To: hob project team
Subject: kick-off, four-burner countertop gas hob

We need a gas hob that stands on an ordinary worktop. It is for tenants and small households who cannot cut the worktop or who take their kitchen with them. It sells in the lower middle of the market, so cost matters at every step, but it must look tidy and wipe clean. Plan for 50,000 a year. Processes and suppliers are open.

**Size and mass**
- It stands within a 600 mm cabinet width on a 600 mm deep worktop, with its gas connector but without hose and cord.
- Pans stand no more than 110 mm above the worktop.
- One person carries it: 8 kg at most.

**Cooking**
- Natural gas at 20 mbar: one burner of at least 2.4 kW, two of at least 1.5 kW, and one of at most 1.1 kW for simmering.
- Each burner turns down to 40 % of its full heat or less.
- It takes four 200 mm pans at once, and any pan with a base of 120 mm or more.
- Each half, left and right, carries 10 kg of pans, even all on one burner, without lasting bend.

**Use and safety**
- One hand lights a burner. In a power cut a match does, and all gas safety still works.
- A single accidental movement of a control must not release gas.
- If a flame dies, its gas shuts off by itself within 90 s.
- Working a control takes at most 30 N. Controls survive a 100 N push and a 2 N m twist.
- The top holds half a litre of spilled liquid, on a level worktop, below every opening into the case.
- Parts that food burns onto come off for washing without tools.

**Connections and service**
- Gas: G1/2 male, ISO 228, at the rear. Mains: 230 V, earthed plug.
- An installer converts it to bottled gas without opening the case.
- Type approval to EN 30-1-1.

---

**What the brief fixes first**

Four 200 mm pans, a 600 mm bay and a 110 mm ceiling settle the plan and the height. The load cases are 100 N of pans on one burner, a 100 N push and a 2 N m twist on a control, and gas at 20 mbar, for which I size the pipework at 150 mbar.

**Controls at the side**

I space the burners 238 mm across and 243 mm deep, so 200 mm pans stand clear of each other. The controls need a strip 106 mm wide. In front of the burners, that strip makes the case 21 + 468 + 106 = 595 mm deep. The gas connector adds 24 mm, and the 600 mm worktop is too short. Closing the burners up to 210 mm would fit it in with 14 mm to spare, but with the pans almost touching. On the right it fits: the case is 580 x 510 mm. Four knobs stand there 81 mm apart.

**A top that holds the spill**

The top is one pressing of 0.6 mm stainless 430. A box folded from sheet would need welded and polished corners on 50,000 tops; a press tool makes them in the draw. The well is 7 mm deep, and each burner stands on a seat raised 4 mm above its floor. Outside the seats the floor measures about 0.155 m², so it holds 0.155 x 4 = 0.6 litre before liquid reaches an opening.

Below is a drawn tray of 0.6 mm galvanised steel, with vents, drains and two troughs. The right trough gives depth for the taps and the gas rail. Four rubber feet snap into the troughs.

**Pan supports within 8 kg**

Cast iron is the usual choice. Each grate has about 2.3 m of bar; in 10 mm square iron that is 1.7 kg. The same grate in 6 mm round and 8 x 5 mm flat steel wire is about 0.6 kg. Iron would add 2.2 kg to a hob that I estimate at 6.7 kg, and break the limit. So the grates are bent wire, resistance welded and enamelled.

The support tips end 39.5 to 46 mm from the burner's centre, so a base of 92 mm already reaches all four. With 100 N shared by four supports, the bar between the two burners takes 25 N at 82 mm from its middle, where a bridge carries it: 2,050 N mm. A pan that rocks on two supports doubles that to 4,100 N mm. Flat wire of 6 x 4 mm has 14.6 mm³ and would reach 280 MPa, against a yield of 235, and bend for good. Wire of 8 x 5 mm has 31.5 mm³ and stays at 130 MPa.

The rest of the grate holds the rocking pan too. A long finger takes 50 N at 65 mm, which is 103 MPa. The bridge takes 50 N in the middle of its 201.5 mm, 80 MPa, and half the bar's moment as twist on each side, 44 MPa in shear; together that counts as 110 MPa. Each long side of the frame carries half the bar's load between feet 320 mm apart: 18.9 N x 160 mm over 21.2 mm³ is 143 MPa, the highest of all. The welds carry the same moments. Their strength depends on how deep the wires are pressed together, so they are to be tested.

Each grate stands on four dips crimped in its frame, 2 mm deep. The short fingers' legs end 0.4 mm above the well and stop the grate from rocking.

**Burners that lift off**

Each burner is an enamelled steel cap, loose on a die-cast aluminium crown, loose in a die-cast cup. Cup, injector and probes stay in the hob; cap and crown go to the sink. Air enters through the 3.5 mm gap under the crown's skirt, above the top.

The jets are 0.7, 0.95 and 1.25 mm. For the largest, 0.83 x 1.23 mm² x 75 m/s is 77 ml/s, and at 37.8 J/ml that is 2.9 kW. The others come to 1.7 and 0.9 kW. The injectors screw into the cups from above, so with the crown off a 7 mm jet spanner changes them for bottled gas.

**Flame safety without mains**

Electronic flame sensing would stop working in a power cut. A thermocouple makes its own voltage, about 15 mV, and holds a magnet valve open while the flame burns. The hand has to open that valve first, so the control needs a push as well as a turn. The same push guards against accidents.

**Fitting the magnet valve under 110 mm**

The simplest tap has the magnet valve in line under the plug, pushed straight down. The plug's room ends 22 mm above the worktop, and the valve needs 36.5 mm beyond its seat. It would end 14.5 mm below the worktop, and clearing the trough's floor would lift the pans to about 120 mm. So the valve lies on its side, and a pointed push pin wedges a coned follower sideways.

One 5 mm push does this in order:
- At 1.3 mm a cross pin leaves its notch in the cover, and the knob can turn.
- From 1.7 mm the pin drives the follower, which lifts the valve disc 1.7 mm by the end.
- At 4.2 mm a disc on the stem closes the ignition switch.
- At 5 mm that disc lands on the cover's neck, so a hard push never reaches the magnet.

A separate spark button would take a second hand.

**Full flame first, low flame last**

The tap is a greased brass plug with a 1:6 taper in a die-cast aluminium body. Full flow comes at 90 degrees and the low stop at 160, so turning down cannot put the flame out. A groove in the plug thins the flow between. At the stop only a bypass screw feeds the burner. Its opening equals a hole of 0.4, 0.5 or 0.65 mm, in series with the jet, and leaves 31, 27 or 26 % of full flow. The installer sets it through the knob's opening, with knob and seal off.

**One rail for four taps**

The taps clamp on a 16 mm steel tube over rubber seals. All burners together draw about 190 ml/s; in a 14 mm bore that is 1.2 m/s, which costs almost no pressure. The outside diameter matters more: the 10 mm seals need a gentle curve to sit on. Aluminium tubes of 8 mm run on to the cups, with M12 x 1 nuts and olives. The G1/2 nipple is brazed to a 3 mm plate bolted to the tray's rear wall, which takes the hose's pull.

**Making it at 50,000 a year**

- Top, tray, caps, clamps, brackets and switch discs are pressed. Holes follow the draw, and bends, the top's hem apart, keep generous radii.
- Crowns, cups, tap bodies and covers are die cast in aluminium A380, with draft and rounded inside corners. Threads, seats and the taper are machined afterwards.
- Plugs, injectors, bypass screws and tube nuts are turned from free-cutting brass, the nipple from steel bar. Stems, push pins and followers run at 200,000 a year and are cold headed.
- Knobs are moulded in glass-filled nylon, knob seals in silicone.

Magnet units, thermocouples, electrodes, switches, spark generator, terminal block, cord, olives, O-rings and fasteners are bought.

**Putting it together**

1. Build the taps, with switch and disc on top.
2. Braze the rail with its plug, plate and nipple, weld on the brackets, and clamp on the taps.
3. Join tubes and fitted-out cups to the taps.
4. Fit feet, generator, terminal block and cord to the tray. The cord's earth core lies in a loop, so it parts last if the cord is torn out.
5. Lower in the gas train, screw it down, wire up and test for leaks.
6. Screw on the top, then fit seals and knobs.
7. Lay on crowns, caps and grates, set the low flames with each knob and seal taken off again, and test flames, shut-off and earth.

**Check against the brief**

- Bay and worktop: met, 583 mm wide over the side screws and 534 mm deep over the gas connector.
- Pan height: met, 99 mm.
- Mass: estimated at 6.7 kg, to be weighed.
- Heat: to be tested. The jets alone give 2.9, 1.7 and 0.9 kW; with the tap's losses I expect about 2.7 kW from the largest.
- Turn-down: 26 to 31 % by calculation, to be tested. Most of the change lies between 120 and 150 degrees, so the middle of the range is touchy.
- Pan sizes: met, with 38 mm between 200 mm pans, and bases from 92 mm on all four supports.
- 10 kg on each half: to be tested, with flat pans and with all 10 kg rocking on two supports. The wire then reaches 143 MPa of its 235 by calculation; the welds are unproven. The 235 holds for cold steel: how hot the bars get over the flames, and what yield that leaves, must be worked out before release, and the test run with the burners lit. I expect the frame to sink about 1.2 mm under full load, with the side fingers' legs touching the well from about 60 N.
- One-hand lighting, and a match in a power cut: provided for, to be tested.
- Accidental movement: missed. From off it holds, since the knob cannot turn and a push alone leaves the plug shut. But if a flame has died with its knob still on, a push alone does release gas while it lasts. Before release, either the taps get a lock against a second push until the knob has been back at off, whose catch has still to be worked out, or the buyer agrees to do without, as hobs with this kind of flame safety commonly do. The model doesn't have this lock yet.
- Shut-off within 90 s: to be tested.
- Control force: estimated at 19 N greased and 28 N if the cam runs dry, to be tested.
- 100 N and 2 N m: to be tested. The twist puts 81 MPa on the stem at its clip groove.
- Half a litre: met, 0.6 litre. The burner seats have no gaskets, so a deeper spill seeps in and leaves by the tray's drains.
- Washing: met; grates, caps and crowns lift off.
- Tidy and easy to wipe: provided for. The top has no seams, and the screws in its upper face hide under the crowns.
- Gas and mains connections: met, G1/2 male to ISO 228 at the rear and an earthed CEE 7/7 plug for 230 V.
- Bottled gas: met for access, with other injectors and the low flames set anew at the bypass screws. The sizes of those jets are still to be worked out.
- EN 30-1-1: to be tested. The cups' hubs and the tap body's saddle are thick and may be porous, so each of these castings is leak tested.
- Cost: not costed; prices for parts, tools and assembly are needed before release. One trade-off is service: changing a tap means lifting out the gas train.

design.py (build123d, millimetres) builds the pieces and their assembly, and ends with product, the parts list, where each made piece names the folder of its shop programs. Its other words: bodies: what moves as one, the first standing still; joins: how the copies of a body hold; joints: a tree, each at 0 in the pose drawn; stops: copies that meet at the end of a range; followers: pushed along until they touch; springs: their two ends; cables: drawn only; order: each copy with the way it comes from, and how far; show: about six seconds of the product at work; carries: the load of its use; yearly: how many are made in a year; spec: the ratings, loads, sizes and flows of such a product. Part 1 of 2:

FILE: design.py
"""Four-burner countertop gas hob with push-and-turn safety taps and knob ignition."""
from collections import namedtuple
from math import cos, pi, radians, sin, tan

from build123d import *


# Top shell
WIDTH, DEPTH, CORNER, TOP, SKIRT, SHEET = 580, 510, 16, 67, 38, 0.6
BEVEL_W, BEVEL_H, EDGE_R = 7.5, 6, 2.5
WELL_X, WELL_W, WELL_D, WELL_H, WELL_R, WELL_SLOPE, TONGUE = -44, 456, 468, 7, 12, 22, 25
SEAT_H, SEAT_RUN = 4, 12
GROMMET_HOLE, HEM_H, HEM_BREAK = 32, 4, 16
FLOOR_Z = TOP - WELL_H
SEAT_Z = FLOOR_Z + SEAT_H
KNOB_X, KNOB_PITCH, BURNER_DX = 239, 81, 119
KNOB_YS = [KNOB_PITCH * (k - 1.5) for k in range(4)]
BURNER_Y = KNOB_YS[-1]

# Burners, as diameters, with heights from the seat
Burner = namedtuple("Burner", "cap dish skirt seat ring bowl throat slots jet low groove")
AUXILIARY = Burner(55, 23, 46, 115, 42, 22, 9, 24, 0.7, 0.4, 0.5)
SEMI_RAPID = Burner(75, 37, 67, 135, 62, 36, 12, 36, 0.95, 0.5, 1)
RAPID = Burner(100, 64, 95, 135, 88, 52, 16, 48, 1.25, 0.65, 1.6)
BURNERS = [(AUXILIARY, WELL_X + BURNER_DX, -BURNER_Y), (RAPID, WELL_X - BURNER_DX, -BURNER_Y),
           (SEMI_RAPID, WELL_X - BURNER_DX, BURNER_Y), (SEMI_RAPID, WELL_X + BURNER_DX, BURNER_Y)]
CAP_T, CAP_DISH, CAP_RIM, CAP_SLOPE, CAP_R = 2, 1.5, 2, 40, 2
AIR_GAP, CROWN_H, CROWN_FLOOR, THROAT_Z, MOUTH_Z, SLOT_W, SLOT_H, WALL = 3.5, 20, 9, -6, -9, 1.6, 4.5, 2.5
LEDGE_W, LEDGE_Z, PROBE_SLOT_H, PROBE_TIP = 1.2, CROWN_H - 1, 5.4, 15
CAST_R, CORE_DRAFT = 0.6, 3  # inside corners and deep rooms of the die castings
CUP_RIM, CUP_FLOOR, CUP_HUB, POST_D, PROBE_D, PROBE_ANGLES = 2, -21, -39, 8, 6, (120, 150)  # each probe faces a flame slot
TOE_LEAD, CUP_LEAD = 2.5, 0.6  # lead-ins that centre a crown as it is set down
JET_THREAD, JET_PITCH, JET_SHANK, JET_RELIEF, JET_HEX, JET_HEAD, JET_BORE, JET_LAND = 6, 0.75, 7.5, 1.5, 7, 5.5, 3, 1.5  # hob jet M6 x 0.75 for a 7 mm jet spanner

# Grates
GRATE_TOP, FRAME_D, FRAME_R, FRAME_IN, FRAME_OUT, FRAME_Y, FRAME_CUT = TOP + 32, 6, 10, 7, 219.5, 227, 21
FLAT_W, FLAT_T, FLAT_EDGE, FLAT_R, SHORT_REACH, LONG_REACH, BAR_L = 8, 5, 1, 8, 54, 65, 164
BUMP_H, BUMP_R, BUMP_ANGLE, BUMP_Y = 2, 6, 30, 160
FRAME_Z = FLOOR_Z + BUMP_H + FRAME_D / 2
LEG_Z, LEG_GAP = FLOOR_Z + BUMP_H, (FRAME_D + FLAT_T) / 2
LEG_STOP = 0.4  # the short fingers' legs end so far above the well, and stop the grate from rocking on its feet

# Knobs, with heights from the shell's top
KNOB_D, KNOB_TOP_D, KNOB_H, FLUTE_Z, FLUTES, FLARE_D, FLARE_Z, SKIRT_Z = 35, 33, 31.5, 11, 36, 40, 8, 6
SPIGOT_D, SPIGOT_TOP_D, KNOB_WALL, GLUE_GAP, KEY_W, KEY_R, KEY_L = 31, 29.6, 2, 0.15, 2, 14, 10
HUB_D, HUB_Z, INSERT_L, INSERT_T, GROMMET_D, LIP_Z, LIP_GRIP = 11, 11, 8, 0.3, 36, 5, 0.1

# Tray and what it carries
TRAY_Z, TRAY_TOP, TRAY_GAP, TRAY_R, TROUGH_Z, TROUGH_X, TROUGH_W, TROUGH_L = 23, 58.5, 0.8, 8, 6.5, 234, 88, 410
TRAY_FLOOR, TRAY_REAR, HORN_TOP, HORN_L = TRAY_Z + SHEET, DEPTH / 2 - SHEET - TRAY_GAP, TOP - BEVEL_H + 0.33, 19
FOOT_D, FOOT_HOLE, FEET = 26, 8, [(x, y) for x in (-TROUGH_X, TROUGH_X) for y in (-180, 180)]
VENTS = [(x, y + 12 * k) for x in (-130, -44, 42) for y in (-216, 192) for k in range(3)]
RIBS, RIB_W, RIB_H = [(-30, -BURNER_Y, 310), (-30, BURNER_Y, 310), (-80, 0, 300)], 26, 3  # the outer two clear the cups' inlets
SPARK_AT, SPARK_SCREWS, BLOCK_AT, BLOCK_SCREWS, EARTH_AT = (140, 0), (-20, 20), (135, 180), (-23, 23), (80, 180)
GLAND_X, GLAND_Z, DRAIN_D = 125, 41, 5
EARTH_BOW, BLOCK_BERTH = 20, 30  # the loop in the cord's earth core; how far behind the terminal block the bare thermocouple lead passes
SIDE_SCREW_Z, SIDE_SCREW_AT, M4_CLEAR, NUT_FLOAT = 48, (-150, 150), 4.5, 1
FUSE_D, FUSE_L, FUSE_X, FUSE_Z = 5.2, 20, 11, 21
BOND_X, BOND_Z, PLUG_AT = 60, 44, (-20, 275, 18.5)  # the shell's earth screw; the mains plug
SMALL_SCREW, SMALL_PILOT, SMALL_CLEAR, SCREW, PILOT, CLEAR = 2.9, 2.6, 3.2, 3.5, 2.6, 3.9

# Taps, with heights from the body's top face
TAP_Z, STROKE, SPARE, LOCK, FULL, LOW = 42.5, 5, 1, 1.3, 90, 160  # SPARE: the plug's slot is deeper than the stroke, which ends on the cover
CONE_D, CONE_TAPER, CONE_DEPTH, CONE_RELIEF, PLUG_END, PLUG_HEAD_D, PLUG_TOP = 13.5, 1 / 6, 17, 3.5, -17.5, 11, 10.5
SPRING_BORE, SPRING_Z, GLAND_D, GLAND_H, PLUG_BORE, PLUG_BORE_Z = 7.5, -5, 5.4, 2, 4.5, -11
STEM_D, STEM_FLAT, JOURNAL_D, STEM_Z, FLAT_Z, STEM_TOP, DISC_Z, DISC_D, DISC_T = 6, 4.6, 6.9, 7.5, 35, 47.5, 24, 23, 1
CLIP_D, CLIP_T = 5, 0.7  # DIN 6799
LUG_D, LUG_L, LUG_Z, LUG_REACH, LUG_GRIP, SLOT_PLAY, DISC_PLAY = 2.5, 14, 9.75, 8.5, 0.02, 0.2, 0.1
PIN_D, PIN_HEAD_D, PIN_HEAD, PIN_TIP_D, FOLLOWER_D, FOLLOWER_TIP_D, CAM = 3, 7.2, 1, 1.6, 7.8, 1, 30  # CAM: the flanks of push pin and follower, off the upright
ROOF_Z, COVER_H, COVER_D, NECK_H, NECK_D, NECK_BORE, EAR_Y, EAR_T, EAR_W = LUG_Z + LUG_D / 2, 12.5, 22, DISC_Z - STROKE, 11, 7, 15, 3, 10
ARM_Z, ARM_L, VALVE_SEAT, SEAT_D, SEAT_LIP, CHAMBER_D, MAGNET_THREAD, GUIDE_AT, GUIDE_L, GUIDE_HUB = -22, 37, 13, 8, 0.8, 12.4, 16, 3, 10, 5.2
LIFT, OVERTRAVEL, FLOAT = 1.7, 0.5, 0.2  # FLOAT: between the shut disc and the follower on its back stop
OUTLET_Z, OUTLET_D, OUTLET_BORE, INLET_Y, INLET_Z, RAIL_DX, BOLT_DZ, SEAL_D, SEAL_T, SEAL_SQUEEZE = -12, 2.5, 4.4, 18, -17, 19, 12.5, 10, 2, 0.4
SAW_D, METER_R, METER_OFF, METER_AT, METER_ARC = 10, 3.7, 2.1, 25, 75  # the metering groove's floor is an eccentric arc
FEED_D, FEED_Z, FEED_SLOPE, FEED_L, FEED_W, FEED_R = 2, -5, 25, 8.6, 3, 5.3  # the hole to the bypass, and the plug's groove that feeds it
BYPASS_X, BYPASS_BOSS, BYPASS_THREAD, BYPASS_PITCH, BYPASS_GLAND, NEEDLE_Z, NEEDLE_D, NEEDLE = -14, 3, 4, 0.5, -2, -9, 1.5, 10  # NEEDLE: half its angle
CLAMP_T, CLAMP_W, CLAMP_L, CLAMP_WRAP, CLAMP_HOLE, CLAMP_DRAW = 2, 14, 34, 35, 4.5, 0.6
WASHER_D, WASHER_T, WASHER_SINK, MAGNET_END = 20, 1.5, 0.3, 49.5
BUTTON_AT, BUTTON_GAP, BUTTON_TRAVEL, SWITCH_H, SWITCH_LUG, SWITCH_SCREW = (0, -9.3), 3.2, 2.2, 6, 1.5, (-7, 7)

# Gas lines
RAIL_D, RAIL_WALL, RAIL_HOLE, RAIL_FRONT, RAIL_BEND, RAIL_ANGLE, RAIL_R, NIPPLE_Z = 16, 1, 6, -165, 165, 12, 40, 33.5
RAIL_X, RAIL_Z = KNOB_X + RAIL_DX, TAP_Z + INLET_Z
G_HALF, G_PITCH, G_RELIEF, NIPPLE_HEX, NIPPLE_L, NIPPLE_HEAD, NIPPLE_SOCKET, NIPPLE_BORE = 20.955, 1.814, 3.15, 22, 14, 8, 6, 12  # G1/2 male, ISO 228
PLATE_T, PLATE_L, PLATE_H, PLATE_END, PLATE_SCREWS = 3, 104, 28, 13, [(-20, 6.5), (-80, 6.5)]  # from the inlet's axis
NIPPLE_Y = TRAY_REAR + PLATE_T + NIPPLE_HEAD  # the hexagon stands outside, for the fitter's second spanner
BRACKET_YS, BRACKET_T, BRACKET_W, BRACKET_REACH, BRACKET_FOOT, BRACKET_LIP = (-150, 97), 2, 20, 46, 20, 8
BRACKET_SCREWS, BRACKET_PILOT, BRACKET_COLLAR = [(-39, 13), (3, 13)], (-18, 13), 1.6
TUBE_D, TUBE_WALL, TUBE_R, TUBE_Z, BORE = 8, 1, 28, TAP_Z + OUTLET_Z, 3.5
TAP_PORT, CUP_PORT, PORT_BOSS = 33, 19.5, 8
PORT_THREAD, PORT_DEPTH, PORT_SOCKET, NUT_HEX, NUT_SHANK, NUT_RELIEF, NUT_HEAD, NUT_IN = 12, 10.5, 15, 14, 10, 2, 5, 7.5  # M12 x 1
OLIVE_D, OLIVE_CONE, OLIVE_SEAT = 10, 60, 12.7  # the cones' included angle; how deep the port's cone ends
TUBE_X, JET_HOLE = KNOB_X - TAP_PORT + PORT_SOCKET, SEAT_Z + CUP_FLOOR - TUBE_Z + 1.5
DRILL_POINT = tan(radians(31))
UP, DOWN, RIGHT, LEFT, REAR, FRONT = (0, 0, 1), (0, 0, -1), (1, 0, 0), (-1, 0, 0), (0, 1, 0), (0, -1, 0)
ABOVE, BELOW = (Align.CENTER, Align.CENTER, Align.MIN), (Align.CENTER, Align.CENTER, Align.MAX)


def polar(r, angle):
    return r * cos(radians(angle)), r * sin(radians(angle))


def turned(*profile):
    """A body of revolution about z, from (radius, height) corners; a third number rounds that corner."""
    with BuildPart() as body:
        with BuildSketch(Plane.XZ) as section:
            Polygon(*(corner[:2] for corner in profile), align=None)
            for r, z, radius in (corner for corner in profile if len(corner) == 3):
                fillet(section.vertices().sort_by_distance((r, z))[0], radius)
        revolve()
    return body.part


def hole(at, along, d, depth, **more):
    return dict(at=at, along=along, d=d, depth=depth, **more)


def drilled(holes):
    """What the drills and taps take out."""
    cuts = []
    for h in holes:
        r, depth, place = h.get("ream", h["d"]) / 2, h["depth"], Plane(h["at"], z_dir=h["along"]).location
        point = r / tan(radians(h.get("angle", 118) / 2))
        cuts.append(place * turned((0, 0), (r, 0), (r, depth), (0, depth + round(point, 6))))
        if "tap" in h:
            cuts.append(place * turned((0, 0), (h["tap"] / 2, 0), (h["tap"] / 2, h["tap_depth"]), (0, h["tap_depth"])))
        if "cone" in h:
            cuts.append(place * turned((0, h["cone"][0][1]), *h["cone"], (0, h["cone"][1][1])))
    return cuts


def bent(corners, radius, section, across):
    """Wire or tube bent through the corners; across: the way of the section's x."""
    with BuildPart() as wire:
        with BuildLine() as path:
            FilletPolyline(*corners, radius=radius)
        with BuildSketch(Plane(corners[0], across, Vector(corners[1]) - Vector(corners[0]))):
            add(section)
        sweep(path=path.wire())
    return wire.part


def punched(holes):
    """What the piercing punches take out: round holes and slots, each over its span along its axis."""
    cuts = []
    for axis, (start, end), a, b, d in holes:
        plane = {"X": Plane.YZ, "Y": Plane.ZX, "Z": Plane.XY}[axis].offset(start)
        a, b = Vector(a), Vector(b)
        with BuildPart() as punch:
            with BuildSketch(plane):
                if a == b:
                    with Locations(a):
                        Circle(d / 2)
                else:
                    SlotCenterPoint((a + b) / 2, b, d)
            extrude(amount=end - start)
        cuts.append(punch.part)
    return cuts


def down(at, z, d, to=None):
    return "Z", (z - 3, z + 3), at, to or at, d


def post_places(b):
    return [polar(max(b.ring / 2 - 3, b.bowl / 2 + 9), a) for a in (90, 270)]


def probe_places(b):
    return [polar(b.ring / 2 + 4.2, a) for a in PROBE_ANGLES]


def rear(x, z, d, to=None):
    return "Y", (DEPTH / 2 - 3, DEPTH / 2 + 1), (z, x), (to or z, x), d


def side_holes(d):  # for the screws in the rear and left walls
    return [*(rear(s, SIDE_SCREW_Z, d) for s in SIDE_SCREW_AT),
            *(("X", (-WIDTH / 2 - 1, -WIDTH / 2 + 3), (s, SIDE_SCREW_Z), (s, SIDE_SCREW_Z), d) for s in SIDE_SCREW_AT)]


SHELL_HOLES = [*(down((KNOB_X, y), TOP, GROMMET_HOLE) for y in KNOB_YS), *side_holes(M4_CLEAR), rear(GLAND_X, GLAND_Z, 20, TOP - SKIRT - 10), rear(BOND_X, BOND_Z, M4_CLEAR),
               *(down((x, y), SEAT_Z, b.bowl + 2 * WALL + 0.6) for b, x, y in BURNERS),
               *(down((x + u, y + v), SEAT_Z, SMALL_CLEAR) for b, x, y in BURNERS for u, v in post_places(b)),
               *(down((x + u, y + v), SEAT_Z, PROBE_D + 2.6) for b, x, y in BURNERS for u, v in probe_places(b))]
INLET_WINDOW = (RAIL_X + PLATE_END - PLATE_L - 2, RAIL_X + PLATE_END + 2, NIPPLE_Z + PLATE_H / 2 + 2)  # left, right and top, in the rear skirt
RAIL_SCREWS = [(RAIL_X + u, y + v) for y in BRACKET_YS for u, v in BRACKET_SCREWS]
FLOOR_SCREWS = [(x + u, y) for (x, y), screws in ((SPARK_AT, SPARK_SCREWS), (BLOCK_AT, BLOCK_SCREWS)) for u in screws]
TRAY_HOLES = [*(down(at, TROUGH_Z, FOOT_HOLE) for at in FEET), *(down(at, TRAY_Z, CLEAR) for at in FLOOR_SCREWS), *(down(at, TROUGH_Z, M4_CLEAR + 1) for at in RAIL_SCREWS),
              *(down((x + u, y + v), TRAY_Z, SMALL_CLEAR) for b, x, y in BURNERS for u, v in post_places(b)),
              *(down((x - 28, y), TRAY_Z, 5, (x + 28, y)) for x, y in VENTS),
              *(down((x, y), TRAY_Z - RIB_H, DRAIN_D) for b, x, y in BURNERS), *(down((x, 0), TROUGH_Z, DRAIN_D) for x in (-TROUGH_X, TROUGH_X)),  # spills drain at the low places
              *(rear(RAIL_X + u, NIPPLE_Z + v, 5.5) for u, v in PLATE_SCREWS), rear(GLAND_X, GLAND_Z, 12.2),
              down(EARTH_AT, TRAY_Z, M4_CLEAR), *side_holes(4 + 2 * NUT_FLOAT), rear(BOND_X, BOND_Z, 12, TRAY_TOP + 1)]
RAIL_NOTCH = "Z", (TRAY_Z, TRAY_TOP + 1), (RAIL_X - 5, DEPTH / 2 - 1.5), (RAIL_X + 5, DEPTH / 2 - 1.5), 9  # in the tray


def level_edges(edges):
    return edges.filter_by(lambda e: e.bounding_box().size.Z < 0.01)


def shell_form():
    """The outside of the drawn top, with its skirt untrimmed."""
    x0, x1, y1 = WELL_X - WELL_W / 2, WELL_X + WELL_W / 2, WELL_D / 2
    with BuildPart() as form:
        with BuildSketch(Plane.XY.offset(TOP)):
            RectangleRounded(WIDTH, DEPTH, CORNER)
        extrude(amount=-SKIRT - 2 * HEM_H)
        chamfer(form.edges().group_by(Axis.Z)[-1], BEVEL_W, BEVEL_H, reference=form.faces().sort_by(Axis.Z)[-1])
        with BuildSketch(Plane.XY.offset(TOP)) as well:
            Polygon((x0, -y1), (WELL_X - TONGUE, -y1), (WELL_X, TONGUE - y1), (WELL_X + TONGUE, -y1), (x1, -y1), (x1, y1), (x0, y1), align=None)
            fillet(well.vertices(), WELL_R)
        extrude(amount=WELL_H, dir=(0, 0, -1), taper=WELL_SLOPE, mode=Mode.SUBTRACT)
        for b, x, y in BURNERS:
            with Locations((x, y, FLOOR_Z)):
                Cone(b.seat / 2, b.seat / 2 - SEAT_RUN, SEAT_H, align=ABOVE)
        fillet(level_edges(form.edges()).filter_by_position(Axis.Z, TOP - SKIRT, TOP), EDGE_R)
    return form.part


def make_shell(hemmed=True):
    """The skirt's rim is hemmed inward; as drawn and trimmed, it is longer by the hem."""
    form, rim = shell_form(), TOP - SKIRT
    with BuildPart() as hem:
        with BuildSketch(Plane.XY.offset(rim)):
            RectangleRounded(WIDTH, DEPTH, CORNER)
            offset(amount=-SHEET * (1 + hemmed), mode=Mode.SUBTRACT)
        if hemmed:
            extrude(amount=HEM_H)
            fillet(hem.edges().group_by(Axis.Z)[0], SHEET - 0.05)
        else:
            extrude(amount=SHEET / 2 - HEM_H)
            extrude(hem.faces().sort_by(Axis.Z)[-1], SHEET)
        with Locations(*(at for s in SIDE_SCREW_AT for at in ((s, DEPTH / 2, rim), (-WIDTH / 2, s, rim)))):  # left out where it passes the tray's spring nuts
            Box(HEM_BREAK, HEM_BREAK, 3 * HEM_H, mode=Mode.SUBTRACT)
    left, right, top = INLET_WINDOW
    with BuildPart() as shell:
        add(form)
        add(offset(form, -SHEET, mode=Mode.PRIVATE), mode=Mode.SUBTRACT)
        split(bisect_by=Plane.XY.offset(rim + SHEET))
        add(hem.part)
        add(punched(SHELL_HOLES), mode=Mode.SUBTRACT)
        with BuildSketch(Plane.XZ.offset(-DEPTH / 2)):
            with Locations(((left + right) / 2, top / 2)):
                RectangleRounded(right - left, top, 3)
        extrude(amount=3, mode=Mode.SUBTRACT)
    return shell.part


def tray_form():
    """The outside of the drawn tray, with three ribs and two troughs, which stand on the feet; the right one takes the taps."""
    inset = SHEET + TRAY_GAP
    with BuildPart() as form:
        with BuildSketch(Plane.XY.offset(TRAY_Z)):
            RectangleRounded(WIDTH - 2 * inset, DEPTH - 2 * inset, CORNER - inset)
        extrude(amount=TRAY_TOP - TRAY_Z + 5)
        fillet(form.edges().group_by(Axis.Z)[0], TRAY_R)
        with BuildSketch(Plane.XY.offset(TRAY_Z)):
            with Locations((-TROUGH_X, 0), (TROUGH_X, 0)):
                RectangleRounded(TROUGH_W, TROUGH_L, 30)
        extrude(amount=TRAY_Z - TROUGH_Z, dir=(0, 0, -1), taper=25)
        fillet(level_edges(form.edges(Select.LAST)), 3.5)
        with BuildSketch(Plane.XY.offset(TRAY_Z)):
            for x, y, length in RIBS:
                with Locations((x, y)):
                    SlotOverall(length, RIB_W)
        extrude(amount=RIB_H, dir=(0, 0, -1), taper=60)
        fillet(level_edges(form.edges(Select.LAST)), EDGE_R)
    return form.part


def make_tray():
    form = tray_form()
    with BuildPart() as tray:
        add(form)
        add(offset(form, -SHEET, mode=Mode.PRIVATE), mode=Mode.SUBTRACT)
        split(bisect_by=Plane.XY.offset(HORN_TOP), keep=Keep.BOTTOM)
        with Locations((0, 0, TRAY_TOP)):  # leaves a horn at each corner, on which the shell rests
            Box(WIDTH - 2 * HORN_L, DEPTH, 5, align=ABOVE, mode=Mode.SUBTRACT)
            Box(WIDTH, DEPTH - 2 * HORN_L, 5, align=ABOVE, mode=Mode.SUBTRACT)
        add(punched([*TRAY_HOLES, RAIL_NOTCH]), mode=Mode.SUBTRACT)
    return tray.part


def make_foot():  # hollow, with a barbed peg that snaps through the tray
    r, peg, h, barb = FOOT_D / 2, FOOT_HOLE / 2, TROUGH_Z, TROUGH_Z + SHEET
    return turned((r - 7, 0), (r - 1, 0), (r, h), (peg, h), (peg, barb), (peg + 0.6, barb), (peg + 0.6, barb + 0.8), (peg - 1.2, h + 5), (0, h + 5), (0, h - 3), (r - 8, h - 3))


# Grates
def bump(x, y, way):
    """The corners of a foot in a long side of the frame: a short dip in the wire, crimped on the bender instead of swaged"""
    dip = BUMP_H + BUMP_R * (1 / cos(radians(BUMP_ANGLE)) - 1)
    run = way * dip / tan(radians(BUMP_ANGLE))
    return [(x, y - run, 0), (x, y, -dip), (x, y + run, 0)]

def frame_path(hand):
    """Corners and bend radii; hand is 1 for the right grate and -1 for the left. The ends are butt welded at the bridge; drawn with a hairline between them"""
    inner, outer = hand * FRAME_IN, hand * FRAME_OUT
    corners = [(inner, 0.1, 0), *bump(inner, BUMP_Y, 1), (inner, FRAME_Y, 0), (outer, FRAME_Y, 0), *bump(outer, BUMP_Y, -1), *bump(outer, -BUMP_Y, -1), (outer, -FRAME_Y, 0),
               (inner + hand * FRAME_CUT, -FRAME_Y, 0), (inner, FRAME_CUT - FRAME_Y, 0), *bump(inner, -BUMP_Y, 1), (inner, -0.1, 0)]
    return corners, [FRAME_R if abs(y) >= FRAME_Y - FRAME_CUT else BUMP_R for x, y, z in corners[1:-1]]


FINGER_H = GRATE_TOP - FLAT_T / 2 - LEG_Z
SPAN = FRAME_OUT - FRAME_IN - 2 * LEG_GAP
BRIDGE = [(0, 0, 0), (0, 0, FINGER_H - FLAT_T), (SPAN, 0, FINGER_H - FLAT_T), (SPAN, 0, 0)]

FLAT = RectangleRounded(FLAT_W, FLAT_T, FLAT_EDGE)


def finger_path(reach, leg=0):
    return [(0, 0, -leg), (0, 0, FINGER_H), (reach, 0, FINGER_H)]


SHORT_FINGER, LONG_FINGER = finger_path(SHORT_REACH, BUMP_H - LEG_STOP), finger_path(LONG_REACH)


def make_frame(hand):
    return bent(*frame_path(hand), Sketch([Face(Wire.make_circle(FRAME_D / 2))]), (0, 0, 1))


def make_bridge():
    return bent(BRIDGE, FLAT_R, FLAT, (0, 1, 0))


def make_short_finger():
    return bent(SHORT_FINGER, FLAT_R, FLAT, (0, 1, 0))


def make_long_finger():
    return bent(LONG_FINGER, FLAT_R, FLAT, (0, 1, 0))


def make_centre_bar():
    with BuildPart() as bar:
        with BuildSketch(Plane.XZ):
            add(FLAT)
        extrude(amount=BAR_L / 2, both=True)
    return bar.part


# Burners
def cap_form(b, lift):
    """All that lies under a face of the pressed cap, run on past the rim: lift 0 is the underside, CAP_T the top."""
    run, shift, slope = CAP_DISH / tan(radians(CAP_SLOPE)), (CAP_T - lift) * tan(radians(CAP_SLOPE / 2)), tan(radians(CAP_SLOPE))
    dish, rim, end = b.dish / 2 + shift, b.cap / 2 - CAP_RIM - shift, b.cap / 2 + 5
    return turned((0, lift - CAP_DISH), (dish - run / 2, lift - CAP_DISH, CAP_R + CAP_T - lift), (dish + run / 2, lift, CAP_R + lift), (rim, lift, CAP_R + lift),
                  (end, lift - (end - rim) * slope), (end, -20), (0, -20))


def make_cap(b):
    with BuildPart() as cap:
        add(cap_form(b, CAP_T))
        add(cap_form(b, 0), mode=Mode.SUBTRACT)
        Cylinder(b.cap / 2, 20, mode=Mode.INTERSECT)
    return cap.part


def flame_slot(b, depth):
    with BuildPart() as slot:
        with BuildSketch(Plane.YZ.offset(b.ring / 2 - WALL - 1)):
            with Locations((0, CROWN_H)):
                Trapezoid(SLOT_W, depth, 87, rotation=180, align=(Align.CENTER, Align.MIN))
        extrude(amount=2 * WALL)
    return slot.part


def make_crown(b, stock=0):
    """stock: what the casting has on its outside, which is turned bright."""
    ring, skirt, throat, bowl, floor = b.ring / 2, b.skirt / 2 + stock, b.throat / 2, b.bowl / 2, CROWN_FLOOR + WALL
    ledge = [(ring, LEDGE_Z), (ring - LEDGE_W, LEDGE_Z), (ring - LEDGE_W, CROWN_H)]  # fed by the slots, it carries a ring of small flames that holds the main ones
    with BuildPart() as crown:
        add(turned((skirt, AIR_GAP), (skirt, AIR_GAP + WALL), (ring + stock + 0.3, floor + 1), *([(ring + stock, CROWN_H)] if stock else ledge), (ring - WALL, CROWN_H),
                   (ring - WALL - 0.5, floor, 1.2), (throat + 1.5, floor, 1.2), (throat, THROAT_Z), (throat + 0.7, MOUTH_Z),
                   (throat + 2.2, MOUTH_Z), (throat + 3.4, CROWN_FLOOR, 1.2), (ring - 2.5, CROWN_FLOOR, 1.2), (ring - 1.2, AIR_GAP)))
        for inner, outer, width, z, end in ((throat + 1.35, bowl + WALL, 3, CROWN_FLOOR + 0.3, MOUTH_Z),  # legs
                                            (b.dish / 2 + 2, ring - 1.5, 2.4, floor - 0.3, CROWN_H)):  # lugs that centre the cap
            with BuildSketch(Plane((0, 0, z), RIGHT, (0, 0, end - z))):
                with PolarLocations((inner + outer) / 2, 3, 60 + 180 / b.slots):
                    Rectangle(outer - inner, width)
            extrude(amount=abs(end - z), taper=2)
            fillet(crown.edges(Select.NEW).filter_by_position(Axis.Z, THROAT_Z, LEDGE_Z), CAST_R)
        toe = bowl - 0.2  # the legs stand on the cup's rim, and their toes centre the crown in the bowl
        add(turned((bowl + WALL, CUP_RIM), (toe, CUP_RIM), (toe - 0.1, 0), (toe - TOE_LEAD, MOUTH_Z), (bowl + WALL, MOUTH_Z)), mode=Mode.SUBTRACT)
        plain, deep = flame_slot(b, SLOT_H), flame_slot(b, PROBE_SLOT_H)  # the deep ones play on the probes' tips
        add([Rot(0, 0, a) * (deep if a in PROBE_ANGLES else plain) for a in (360 * k / b.slots for k in range(b.slots))], mode=Mode.SUBTRACT)
        with Locations(*((x, y, AIR_GAP) for x, y in probe_places(b))):  # notches that key the crown
            Cone(PROBE_D / 2 + 0.3, PROBE_D / 2 + 1, CROWN_H, align=ABOVE, mode=Mode.SUBTRACT)
    return crown.part


def olive_cone(r):
    """How long a cone of the olive's angle is from the tube's hole out to r."""
    return (r - TUBE_D / 2 - 0.05) / tan(radians(OLIVE_CONE / 2))


def port_holes(at, along, bore, through):
    """An M12 x 1 port for an 8 mm tube, with a cone that closes the olive on it."""
    cone = [(r, OLIVE_SEAT - olive_cone(r)) for r in (PORT_THREAD / 2 - 0.6, TUBE_D / 2 - 0.1)]
    return [hole(at, along, PORT_THREAD - 1, PORT_DEPTH, tap=PORT_THREAD, pitch=1, tap_depth=NUT_IN + 1.5, cone=cone),
            hole(at, along, TUBE_D + 0.1, PORT_SOCKET), hole(at, along, bore, through)]


CUP_INLET = port_holes((CUP_PORT, 0, TUBE_Z - SEAT_Z), (-1, 0, 0), BORE, CUP_PORT)


def cup_holes(b):
    return [hole((0, 0, CUP_FLOOR), (0, 0, -1), JET_THREAD - JET_PITCH, JET_HOLE, tap=JET_THREAD, pitch=JET_PITCH, tap_depth=JET_SHANK + 1.5),
            *(hole((x, y, z), (0, 0, way), SMALL_PILOT, 10) for x, y in post_places(b) for z, way in ((-SHEET, -1), (TRAY_FLOOR - SEAT_Z, 1)))]


BOSS_END = Plane((0, 0, TUBE_Z - SEAT_Z), (0, 1, 0), (1, 0, tan(radians(2))))  # leans for draft


def bowl_room(b):
    return turned((0, CUP_FLOOR), (6.5, CUP_FLOOR, 1), (b.bowl / 2 - 0.6, MOUTH_Z, 2), (b.bowl / 2, CUP_RIM - CUP_LEAD),
                  (b.bowl / 2 + CUP_LEAD, CUP_RIM), (0, CUP_RIM))


def cup_casting(b):  # its inside corners are filled
    bowl, under, post = b.bowl / 2 + WALL, -SHEET - WALL, post_places(b)[0][1]
    with BuildPart() as cup:
        with Locations(Plane((0, 0, TUBE_Z - SEAT_Z), (0, 1, 0), (1, 0, 0))):  # inlet boss
            add(turned((0, -2), (PORT_BOSS + 0.6, -2), (PORT_BOSS, CUP_PORT), (0, CUP_PORT)))
        split(bisect_by=BOSS_END)
        add(turned((0, CUP_HUB), (5.3, CUP_HUB), (5.8, CUP_FLOOR - 5, 2), (8.6, CUP_FLOOR - 1.5), (bowl - 0.3, MOUTH_Z - 1, 4), (bowl, under), (0, under)))
        chamfer(cup.edges(Select.NEW).filter_by_position(Axis.Z, CUP_HUB - 1, CUP_FLOOR - 8), CAST_R)
        with Locations(*((x, y, under) for x, y in post_places(b))):
            Cone(POST_D / 2 - 0.9, POST_D / 2, under + SEAT_Z - TRAY_FLOOR, align=BELOW)
        with BuildSketch(Plane((0, 0, under), RIGHT, DOWN)):  # web between the posts
            Rectangle(3, 2 * post)
        extrude(amount=under - CUP_FLOOR - 1, taper=1.5)
        chamfer(cup.edges(Select.NEW).filter_by_position(Axis.Z, CUP_FLOOR + 1.5, under - 0.1), CAST_R)
        with BuildSketch(Plane.XY.offset(-SHEET)):  # flange, with ears for the posts and the probes
            Circle(bowl + 2.5)
            RectangleRounded(POST_D + 3, 2 * post + POST_D + 2, 1.5)
            for x, y in probe_places(b):
                SlotCenterPoint((x / 2, y / 2), (x, y), PROBE_D + 7.6)
        extrude(amount=-WALL)
        chamfer(cup.faces().filter_by(Plane.XY).sort_by(Axis.Z)[-2].inner_wires()[0].edges(), CAST_R)
        with Locations(*probe_places(b)):
            Hole(PROBE_D / 2 + 0.1, 2 * WALL)
        add(turned((0, -SHEET), (bowl + 0.2, -SHEET), (bowl - 0.2, 0), (bowl - 0.3, CUP_RIM), (0, CUP_RIM)))  # rim, which stands up through the shell
        add(bowl_room(b), mode=Mode.SUBTRACT)
    return cup.part


def make_cup(b):
    with BuildPart() as cup:
        add(cup_casting(b))
        add(drilled(CUP_INLET + cup_holes(b)), mode=Mode.SUBTRACT)
    return cup.part


def hex_turned(across, profile):
    """A piece turned from hexagon bar."""
    with BuildPart() as piece:
        with BuildSketch():
            RegularPolygon(across / 2, 6, major_radius=False)
        extrude(amount=50, both=True)
        add(turned(*profile), mode=Mode.INTERSECT)
    return piece.part


def threaded_end(d, pitch, length, relief):
    """The outline of a male thread that points to -z from a shoulder at z = 0."""
    r, root = d / 2, d / 2 - 0.7 * pitch
    return [(root, -length), (r, 0.7 * pitch - length), (r, -relief), (root, -relief), (root, 0)]


def injector_holes(b):
    return [hole((0, 0, -JET_SHANK), (0, 0, 1), JET_BORE, JET_SHANK + JET_HEAD - JET_LAND - 1), hole((0, 0, JET_HEAD), (0, 0, -1), b.jet, JET_LAND + 1)]


def make_injector(b):
    corner = JET_HEX / 2 / cos(radians(30))
    with BuildPart() as injector:
        add(hex_turned(JET_HEX, [(0, -JET_SHANK), *threaded_end(JET_THREAD, JET_PITCH, JET_SHANK, JET_RELIEF), (corner + 0.1, 0), (corner + 0.1, JET_HEAD), (0, JET_HEAD)]))
        add(drilled(injector_holes(b)), mode=Mode.SUBTRACT)
    return injector.part


def probe(shoulder, tip_d, tip):
    """A bought probe: a collar on the cup's flange, and a groove for a DIN 6799 clip under it."""
    r, groove = PROBE_D / 2, -WALL - 0.2
    return turned((0, -16), (1.5, -16), (1.5, -10), (r, -10), (r, groove - 0.75), (CLIP_D / 2, groove - 0.75), (CLIP_D / 2, groove), (r, groove), (r, 0), (r + 1, 0), (r + 1, 1.5),
                  (r, 1.5), (r, shoulder), (tip_d / 2, shoulder + 3.5), (tip_d / 2, tip - 0.5), (tip_d / 4, tip), (0, tip))


def make_electrode():  # its bare tip faces a deep flame slot, and is nearer to the crown than to the cap
    return probe(9, 2, PROBE_TIP)


def make_thermocouple():
    return probe(7, 3, PROBE_TIP + 2)


# Taps: the stem is on z, the outlet looks to -x, the rail lies at +x and the magnet arm along +y
def cone_r(z):
    return (CONE_D + z * CONE_TAPER) / 2


SADDLE_X, SEAL_X = RAIL_DX - RAIL_D / 4, RAIL_DX - RAIL_D / 2 - SEAL_T + SEAL_SQUEEZE
CLAMP_EAR = (RAIL_D / 2 + 2 * CLAMP_T) * cos(radians(CLAMP_WRAP)) - 2 * CLAMP_T
BOSS_X = RAIL_DX + CLAMP_EAR - CLAMP_DRAW  # the bolts draw the clamp tight on the rail, then seat its ears on the bosses
ARM, INLET = Plane((0, 0, ARM_Z), (1, 0, 0), (0, 1, 0)), Plane((0, INLET_Y, INLET_Z), (0, 1, 0), (1, 0, 0))
ARM_END = ARM_L + WASHER_SINK
ARM_MOUTH, BYPASS, SLOPE = (0, ARM_END, ARM_Z), (BYPASS_X, 0, BYPASS_BOSS), tan(radians(CAM))
FOLLOWER_TIP, FOLLOWER_CONE, PIN_POINT = PIN_D / 2 - LIFT - FLOAT, (FOLLOWER_D - FOLLOWER_TIP_D) / 2 * SLOPE, (PIN_D - PIN_TIP_D) / 2 / SLOPE
PIN_END = ARM_Z + FOLLOWER_TIP_D / 2 - PIN_POINT + STROKE  # the cam runs out with the stroke, so that no push can crush the magnet unit
BACK_STOP = FOLLOWER_TIP + FOLLOWER_CONE + (SEAT_D - FOLLOWER_D) / 2 * DRILL_POINT  # the end of the guide's bore, on which the follower's cone rests
TAP_OUTLET = [*port_holes((-TAP_PORT, 0, OUTLET_Z), (1, 0, 0), OUTLET_BORE, TAP_PORT - 9), hole((-TAP_PORT, 0, OUTLET_Z), (1, 0, 0), OUTLET_D, TAP_PORT - 4)]
ARM_HOLES = [hole(ARM_MOUTH, (0, -1, 0), MAGNET_THREAD - 1, 11, tap=MAGNET_THREAD, pitch=1, tap_depth=9),
             hole(ARM_MOUTH, (0, -1, 0), SEAT_D, ARM_END - BACK_STOP),
             hole(ARM_MOUTH, (0, -1, 0), 6, ARM_END + 2),
             hole(ARM_MOUTH, (0, -1, 0), WASHER_D + 0.5, WASHER_SINK, angle=180),  # spot face for the sealing washer
             hole(ARM_MOUTH, (0, -1, 0), SEAT_D + 3, ARM_END - VALVE_SEAT, angle=180)]  # skims the lip of the safety valve's seat
TAP_HOLES = [hole((SEAL_X + 3.2, INLET_Y, INLET_Z), (-1, 0, 0), BORE, SEAL_X + 1),
             hole(BYPASS, (0, 0, -1), GLAND_D, BYPASS_BOSS - BYPASS_GLAND),
             hole(BYPASS, (0, 0, -1), BYPASS_THREAD - BYPASS_PITCH, BYPASS_BOSS - NEEDLE_Z - DRILL_POINT, tap=BYPASS_THREAD, pitch=BYPASS_PITCH, tap_depth=BYPASS_BOSS - NEEDLE_Z - 2.6,
                  tap_from=BYPASS_BOSS - BYPASS_GLAND + (GLAND_D - BYPASS_THREAD) / 2 * DRILL_POINT),  # the thread begins under the O-ring's gland
             hole(BYPASS, (0, 0, -1), NEEDLE_D, BYPASS_BOSS - OUTLET_Z),
             hole((-5, 0, FEED_Z + 1.1), (-cos(radians(FEED_SLOPE)), 0, -sin(radians(FEED_SLOPE))), FEED_D, FEED_L),  # drilled through the taper's mouth
             *(hole((BOSS_X, INLET_Y, INLET_Z + z), (-1, 0, 0), 3.3, 12, tap=4, tap_depth=9.5) for z in (-BOLT_DZ, BOLT_DZ)),
             *(hole((0, y, 0), (0, 0, -1), 2.5, 8.5, tap=3, pitch=0.5, tap_depth=6.5) for y in (-EAR_Y, EAR_Y))]


def chamber(stock=0):
    """The cored room of the safety valve, with a raised lip for the disc to shut on; stock: what the seat cutter takes off the lip."""
    r, lip, floor = CHAMBER_D / 2, SEAT_D / 2 + SEAT_LIP, VALVE_SEAT - SEAT_LIP
    return ARM.location * turned((0, VALVE_SEAT + stock), (lip - 0.1 - stock / 4, VALVE_SEAT + stock), (lip + 0.1, floor, CAST_R), (r, floor, CAST_R), (r + 0.8, ARM_END), (0, ARM_END))


def taper_room(stock=0):
    """The plug's seat; the plug's end runs free in the straight relief under it, so that wear leaves no step."""
    r, floor = cone_r(-CONE_DEPTH) - stock, -CONE_DEPTH - CONE_RELIEF
    return turned((0, floor), (r - stock / 2, floor, CAST_R) if stock else (r, floor), (r, -CONE_DEPTH), (cone_r(0) - stock, 0), (0, 0))


def rail_wrap(thickness, z):
    """The rail and a layer round it, with its axis along x at height z."""
    return Solid.make_cylinder(RAIL_D / 2 + thickness, 30, Plane.YZ.offset(-15)).moved(Pos(0, 0, z))


def tap_casting(stock=0):
    with BuildPart() as body:
        with Locations(Plane((0, 0, OUTLET_Z), (0, 0, -1), (-1, 0, 0))):  # outlet boss
            add(turned((0, 0), (PORT_BOSS + 0.5, 0), (PORT_BOSS, TAP_PORT), (0, TAP_PORT)))
        with BuildSketch(Plane.XY.offset(OUTLET_Z)) as rib:  # holds the bypass
            Polygon((0, -5.2), (0, 5.2), (BYPASS_X - 4.6, 4.4), (BYPASS_X - 4.6, -4.4), align=None)
            fillet(rib.vertices().group_by(Axis.X)[0], 4)
        extrude(amount=-OUTLET_Z, dir=UP)
        fillet(body.edges(Select.NEW).filter_by_position(Axis.X, -TAP_PORT, -1), 1)
        add(turned((0, ARM_Z - 6), (8.2, ARM_Z + 1), (9.8, 0), (0, 0)))
        with Locations(ARM):  # magnet arm
            add(turned((0, -6), (6.4, -3), (6.4, VALVE_SEAT - 4.5), (8.7, VALVE_SEAT - 2.5), (8.7, ARM_L - 14.5), (11, ARM_L - 10.5), (11, ARM_END), (0, ARM_END)))
        with BuildSketch(Plane.YZ):  # lugs for the cover's screws
            Polygon((-EAR_Y - 3.5, 2), (-EAR_Y - 3.5, -11), (-6, -14), (6, -17), (EAR_Y + 3.5, -17), (EAR_Y + 3.5, 2), align=None)
        extrude(amount=3.2, both=True, taper=3)
        split(bisect_by=Plane.XY, keep=Keep.BOTTOM)
        with Locations((BYPASS_X, 0)):  # boss for the bypass screw's head
            add(turned((0, -1), (4.4, -1), (4.4, 0), (3.9, 0.7), (3.8, BYPASS_BOSS), (0, BYPASS_BOSS)))
        with BuildSketch(INLET):  # saddle
            SlotCenterToCenter(2 * BOLT_DZ, 8, rotation=90)
        extrude(amount=SADDLE_X, taper=1.5)
        with Locations(INLET):
            Cone(8, 7.6, SADDLE_X, align=ABOVE)
            with Locations((0, -BOLT_DZ), (0, BOLT_DZ)):  # bosses for the clamp's bolts
                Cone(4.45, 4, BOSS_X, align=ABOVE)
            add(rail_wrap(0, RAIL_DX), mode=Mode.SUBTRACT)
            pocket = turned((0, SEAL_X - 1), (SEAL_D / 2 + 0.9, SEAL_X - 1), (SEAL_D / 2 + 1.2, SADDLE_X), (0, SADDLE_X))
            add(pocket & rail_wrap(SEAL_T, RAIL_DX + SEAL_SQUEEZE), mode=Mode.SUBTRACT)  # its floor follows the rail
            with Locations((0, 0, SEAL_X - 1)):  # spigot that enters the rail
                Cone(RAIL_HOLE / 2 - 0.1, RAIL_HOLE / 2 - 0.2, 4.2, align=ABOVE)
        add([taper_room(stock), chamber(stock)], mode=Mode.SUBTRACT)
    return body.part


def make_tap_body():
    with BuildPart() as body:
        add(tap_casting())
        add(drilled(TAP_OUTLET + ARM_HOLES + TAP_HOLES), mode=Mode.SUBTRACT)
    return body.part


PLUG_PLAY, PLUG_SHOULDER, SLOT_Z = 0.02, -0.5, LUG_Z - LUG_D / 2 - STROKE - SPARE  # PLUG_PLAY: the film of grease
PLUG = [(0, PLUG_END), (cone_r(PLUG_END) - PLUG_PLAY, PLUG_END), (cone_r(PLUG_SHOULDER) - PLUG_PLAY, PLUG_SHOULDER),
        (PLUG_HEAD_D / 2, PLUG_SHOULDER), (PLUG_HEAD_D / 2, PLUG_TOP - 0.3), (PLUG_HEAD_D / 2 - 0.3, PLUG_TOP), (0, PLUG_TOP)]
PLUG_BORES = [hole((0, 0, PLUG_TOP), (0, 0, -1), SPRING_BORE, PLUG_TOP - SPRING_Z + 0.5, angle=180),
              hole((0, 0, PLUG_TOP), (0, 0, -1), GLAND_D, PLUG_TOP - SPRING_Z + 0.5 + GLAND_H, angle=180),
              hole((0, 0, PLUG_TOP), (0, 0, -1), PIN_D + 0.1, PLUG_TOP - PLUG_BORE_Z + 1),
              hole((0, 0, PLUG_END), (0, 0, 1), PLUG_BORE, PLUG_BORE_Z - PLUG_END)]


PLUG_PORT = hole((*polar(6, 180 - FULL), OUTLET_Z), (*polar(-1, 180 - FULL), 0), OUTLET_D, 5)
FEED_LEVELS = [FEED_Z - FEED_W / 2 - 2.5 * k for k in range(3)]  # the feed groove's underside, and two steps down to the port

def make_plug(b):
    """Full flame passes the port. The metering groove then thins out toward the low stop, where only the bypass is fed."""
    with BuildPart() as plug:
        add(turned(*PLUG))
        add(drilled([*PLUG_BORES, PLUG_PORT]), mode=Mode.SUBTRACT)
        with BuildSketch(Plane.XY.offset(OUTLET_Z)):  # metering groove
            SlotArc(Edge.make_circle(METER_R + SAW_D / 2, Plane(polar(METER_OFF, METER_AT)), METER_AT, METER_AT + METER_ARC), SAW_D)
        extrude(amount=b.groove / 2, both=True, mode=Mode.SUBTRACT)
        with BuildSketch(Plane.XY.offset(FEED_LEVELS[0])):  # feed groove
            SlotArc(Edge.make_circle(FEED_R + SAW_D / 2, Plane.XY, 180 - LOW, 180 - FULL), SAW_D)
        extrude(amount=FEED_W, mode=Mode.SUBTRACT)
        with Locations((*polar(FEED_R + SAW_D / 2, 180 - FULL), FEED_LEVELS[-1])):
            Cylinder(SAW_D / 2, FEED_LEVELS[0] - FEED_LEVELS[-1], align=ABOVE, mode=Mode.SUBTRACT)
        with Locations((0, 0, SLOT_Z)):  # slot for the cross pin
            Box(LUG_D + SLOT_PLAY, PLUG_HEAD_D + 1, PLUG_TOP, align=ABOVE, mode=Mode.SUBTRACT)
    return plug.part


NEEDLE_L, BYPASS_L, BYPASS_HEAD, BYPASS_SLOT, BYPASS_SLOT_H = 2.8, 4, 4, 0.8, 1.2
NEEDLE_R = [NEEDLE_D / 2 + way * NEEDLE_L / 2 * tan(radians(NEEDLE)) for way in (-1, 1)]
NEEDLE_ROOT = BYPASS_GLAND - BYPASS_L

BYPASS_SCREW = [(0, NEEDLE_Z - NEEDLE_L / 2), (NEEDLE_R[0], NEEDLE_Z - NEEDLE_L / 2), (NEEDLE_R[1], NEEDLE_Z + NEEDLE_L / 2), (NEEDLE_R[1], NEEDLE_ROOT),
                (BYPASS_THREAD / 2 - 0.35, NEEDLE_ROOT), (BYPASS_THREAD / 2, NEEDLE_ROOT + 0.35), (BYPASS_THREAD / 2, BYPASS_GLAND), (1.5, BYPASS_GLAND),
                (1.5, BYPASS_GLAND + GLAND_H), (GLAND_D / 2 - 0.1, BYPASS_GLAND + GLAND_H), (GLAND_D / 2 - 0.1, BYPASS_HEAD), (0, BYPASS_HEAD)]


def bypass_lift(b):
    """How far the needle is backed off its seat for the burner's low flame."""
    return b.low ** 2 / 4 / NEEDLE_D / sin(radians(NEEDLE))


def make_bypass_screw():  # sets the low flame, through the shell's hole with knob and grommet off; its O-ring keeps the setting
    with BuildPart() as screw:
        add(turned(*BYPASS_SCREW))
        with Locations((0, 0, BYPASS_HEAD)):
            Box(GLAND_D, BYPASS_SLOT, BYPASS_SLOT_H, align=BELOW, mode=Mode.SUBTRACT)
    return screw.part


STEM = [(0, STEM_Z), (JOURNAL_D / 2 - 0.3, STEM_Z), (JOURNAL_D / 2, STEM_Z + 0.3), (JOURNAL_D / 2, DISC_Z), (STEM_D / 2, DISC_Z),
        (STEM_D / 2, STEM_TOP - 0.5), (STEM_D / 2 - 0.5, STEM_TOP), (0, STEM_TOP)]
CLIP_Z = DISC_Z + DISC_T


def d_shape(play):
    """The stem's 6 mm section with its flat."""
    with BuildSketch() as section:
        Circle(STEM_D / 2 + play)
        split(bisect_by=Plane.XZ.offset(STEM_FLAT - STEM_D / 2 + play), keep=Keep.BOTTOM)
    return section.sketch


def make_stem():
    with BuildPart() as stem:
        add(turned(*STEM))
        with Locations((0, 0, CLIP_Z)):  # groove for the clip that holds the disc on its shoulder
            add(ring(CLIP_D, JOURNAL_D, CLIP_T + 0.05), mode=Mode.SUBTRACT)
        with Locations((0, -STEM_FLAT, FLAT_Z)):
            Box(2 * STEM_D, STEM_D, STEM_TOP, align=ABOVE, mode=Mode.SUBTRACT)
        with Locations((0, 0, LUG_Z)):
            Cylinder((LUG_D - LUG_GRIP) / 2, 2 * STEM_D, rotation=(90, 0, 0), mode=Mode.SUBTRACT)
    return stem.part


PUSH_PIN = [(0, PIN_END), (PIN_TIP_D / 2, PIN_END), (PIN_D / 2, PIN_END + PIN_POINT), (PIN_D / 2, STEM_Z - PIN_HEAD - 0.3), (PIN_D / 2 + 0.3, STEM_Z - PIN_HEAD),
            (PIN_HEAD_D / 2, STEM_Z - PIN_HEAD), (PIN_HEAD_D / 2, STEM_Z - 0.2), (PIN_HEAD_D / 2 - 0.2, STEM_Z), (0, STEM_Z)]
SPRING_D, SPRING_WIRE, SPRING_L = 7, 0.6, STEM_Z - PIN_HEAD - SPRING_Z


def make_push_pin():
    return turned(*PUSH_PIN)


def ring(bore, outside, height):
    return turned((bore / 2, 0), (outside / 2, 0), (outside / 2, height), (bore / 2, height))


def make_spring():
    return ring(SPRING_D - 2 * SPRING_WIRE, SPRING_D, SPRING_L)


COVER_HOLES = [hole((0, 0, NECK_H), (0, 0, -1), NECK_BORE - 0.2, NECK_H - ROOF_Z + 2, ream=NECK_BORE), hole((*SWITCH_SCREW, COVER_H), (0, 0, -1), SMALL_PILOT, 9)]


def cored(outline, depth):
    """A room in a die casting, with draft and a rounded roof."""
    with BuildPart() as room:
        extrude(outline, depth, taper=CORE_DRAFT)
        fillet(room.edges().group_by(Axis.Z)[-1], CAST_R)
    return room.part


def cover_casting():
    reach, side = LUG_REACH + 1.2, LUG_D / 2 + 0.45
    with BuildSketch() as recess:  # the cross pin turns in it; its ends are the stops
        Circle(reach)
        Polygon((-side, -12), (12, -12), (12, 12), *(Vector(r, side).rotate(Axis.Z, LOW - 90) for r in (12, side * tan(radians(90 - LOW / 2)))), align=None, mode=Mode.INTERSECT)
        fillet(recess.vertices().sort_by_distance((0, 0))[1:], 1.2)
    with BuildSketch() as room:  # for the plug's head, with the notch that locks the cross pin at off
        Circle(PLUG_HEAD_D / 2 + 1.3)
        RectangleRounded(LUG_D + 1.3, reach + 0.1, 1.3, align=(Align.CENTER, Align.MAX))
    with BuildPart() as cover:
        with BuildSketch():  # flat where the bypass stands
            Circle(COVER_D / 2)
            split(bisect_by=Plane.YZ.offset(BYPASS_X + 5))
        extrude(amount=COVER_H, taper=1.8)
        with Locations((0, 0, COVER_H)):  # the neck guides the stem, and takes knocks on the knob off the plug
            Cone(NECK_D / 2, NECK_D / 2 - 0.2, NECK_H - COVER_H, align=ABOVE)
        fillet(cover.edges(Select.LAST).filter_by(GeomType.CIRCLE).sort_by(Axis.Z)[0], CAST_R)
        with BuildSketch():
            RectangleRounded(EAR_W, 2 * EAR_Y + EAR_W, 2)
        extrude(amount=EAR_T, taper=2)
        fillet(cover.edges(Select.NEW).filter_by_position(Axis.Z, 1, COVER_H), CAST_R)
        with Locations(SWITCH_SCREW):
            Cone(3.6, 3.2, COVER_H, align=ABOVE)
        with Locations((0, -EAR_Y), (0, EAR_Y)):  # countersunk for ISO 10642 M3, which centres the cover
            add(turned((0, 0), (1.6, 0), (1.65, EAR_T - 1.71), (3.36, EAR_T), (0, EAR_T)), mode=Mode.SUBTRACT)
        add([cored(room.sketch, ROOF_Z), cored(recess.sketch, ROOF_Z - LOCK)], mode=Mode.SUBTRACT)
    return cover.part


def make_cover():
    with BuildPart() as cover:
        add(cover_casting())
        add(drilled(COVER_HOLES), mode=Mode.SUBTRACT)
    return cover.part


FOLLOWER_L = VALVE_SEAT - FLOAT - FOLLOWER_TIP
FOLLOWER = [(0, FOLLOWER_L), (PIN_D / 2 - 0.2, FOLLOWER_L), (PIN_D / 2, FOLLOWER_L - 0.2), (PIN_D / 2, GUIDE_AT), (PIN_D / 2 + 0.3, GUIDE_AT - 0.3),
            (FOLLOWER_D / 2, GUIDE_AT - 0.3), (FOLLOWER_D / 2, FOLLOWER_CONE), (FOLLOWER_TIP_D / 2, 0), (0, 0)]


def make_follower():  # its head rides in the bore right under the push pin's point, so it can't cock; cone, head and guide are greased
    return turned(*FOLLOWER)


def make_guide():  # pressed on the follower's knurl, it slides in the bore; the gas passes between its fins
    with BuildPart() as guide:
        with BuildSketch():
            Circle(GUIDE_HUB / 2)
            with PolarLocations(SEAT_D / 2, 3):
                Rectangle(SEAT_D / 2, 1.2)
            Circle(SEAT_D / 2 - 0.1, mode=Mode.INTERSECT)
        extrude(amount=GUIDE_L / 2, both=True, taper=0.6)
        Hole(PIN_D / 2 - 0.02)
    return guide.part


def make_magnet():  # bought with its nut, whose flange bears on a sealing washer; z runs out from the valve seat
    flange, r, end = ARM_L + WASHER_T - VALVE_SEAT, MAGNET_THREAD / 2, MAGNET_END - VALVE_SEAT
    with BuildPart() as unit:
        add(turned((0, 12 + LIFT + OVERTRAVEL), (1.55, 12 + LIFT + OVERTRAVEL), (1.55, 10), (5.2, 10), (5.2, flange - 8.5), (r, flange - 8.5), (r, flange), (WASHER_D / 2, flange), (WASHER_D / 2, flange + 1.5),
                   (4, flange + 1.5), (4, end), (0, end)))
        add(hex_turned(17, [(0, flange + 1.5), (9.6, flange + 1.5), (9.6, flange + 6), (0, flange + 6)]))
    return unit.part


def make_armature():  # the magnet unit's sprung sealing disc, with a flat rubber face
    r = SEAT_D / 2 + SEAT_LIP + 0.3
    return turned((0, 0), (r, 0), (r, 2.5), (1.5, 2.5), (1.5, 12), (0, 12))


def make_rail_seal():  # of one thickness, so that it is squeezed alike however it is turned in its pocket
    with BuildPart() as seal:
        add(ring(RAIL_HOLE - 0.1, SEAL_D, 6))
        add(rail_wrap(SEAL_T, SEAL_T + RAIL_D / 2), mode=Mode.INTERSECT)
        add(rail_wrap(0, SEAL_T + RAIL_D / 2), mode=Mode.SUBTRACT)
    return seal.part


def clamp_form(lift, length=CLAMP_L, width=CLAMP_W):
    """All that lies under a face of the clamp, about the rail's axis on x: lift 0 is the inner face."""
    with BuildPart() as form:
        with BuildSketch(Plane.YZ) as section:
            Circle(RAIL_D / 2 + lift)
            with Locations((0, CLAMP_EAR + lift - 10)):
                Rectangle(length, 20)
            fillet(section.vertices().filter_by(lambda v: abs(v.X) < RAIL_D / 2 and v.Y > 0), 2 * CLAMP_T - lift)
        extrude(amount=width / 2, both=True)
    return form.part


def make_clamp():
    with BuildPart() as clamp:
        add(clamp_form(CLAMP_T))
        add(clamp_form(0), mode=Mode.SUBTRACT)
        with Locations((0, -BOLT_DZ), (0, BOLT_DZ)):
            Hole(CLAMP_HOLE / 2)
        fillet(clamp.edges().filter_by(Axis.Z).filter_by(GeomType.LINE).filter_by(lambda e: abs(e.center().Y) > CLAMP_L / 2 - 0.1), 2)
    return clamp.part
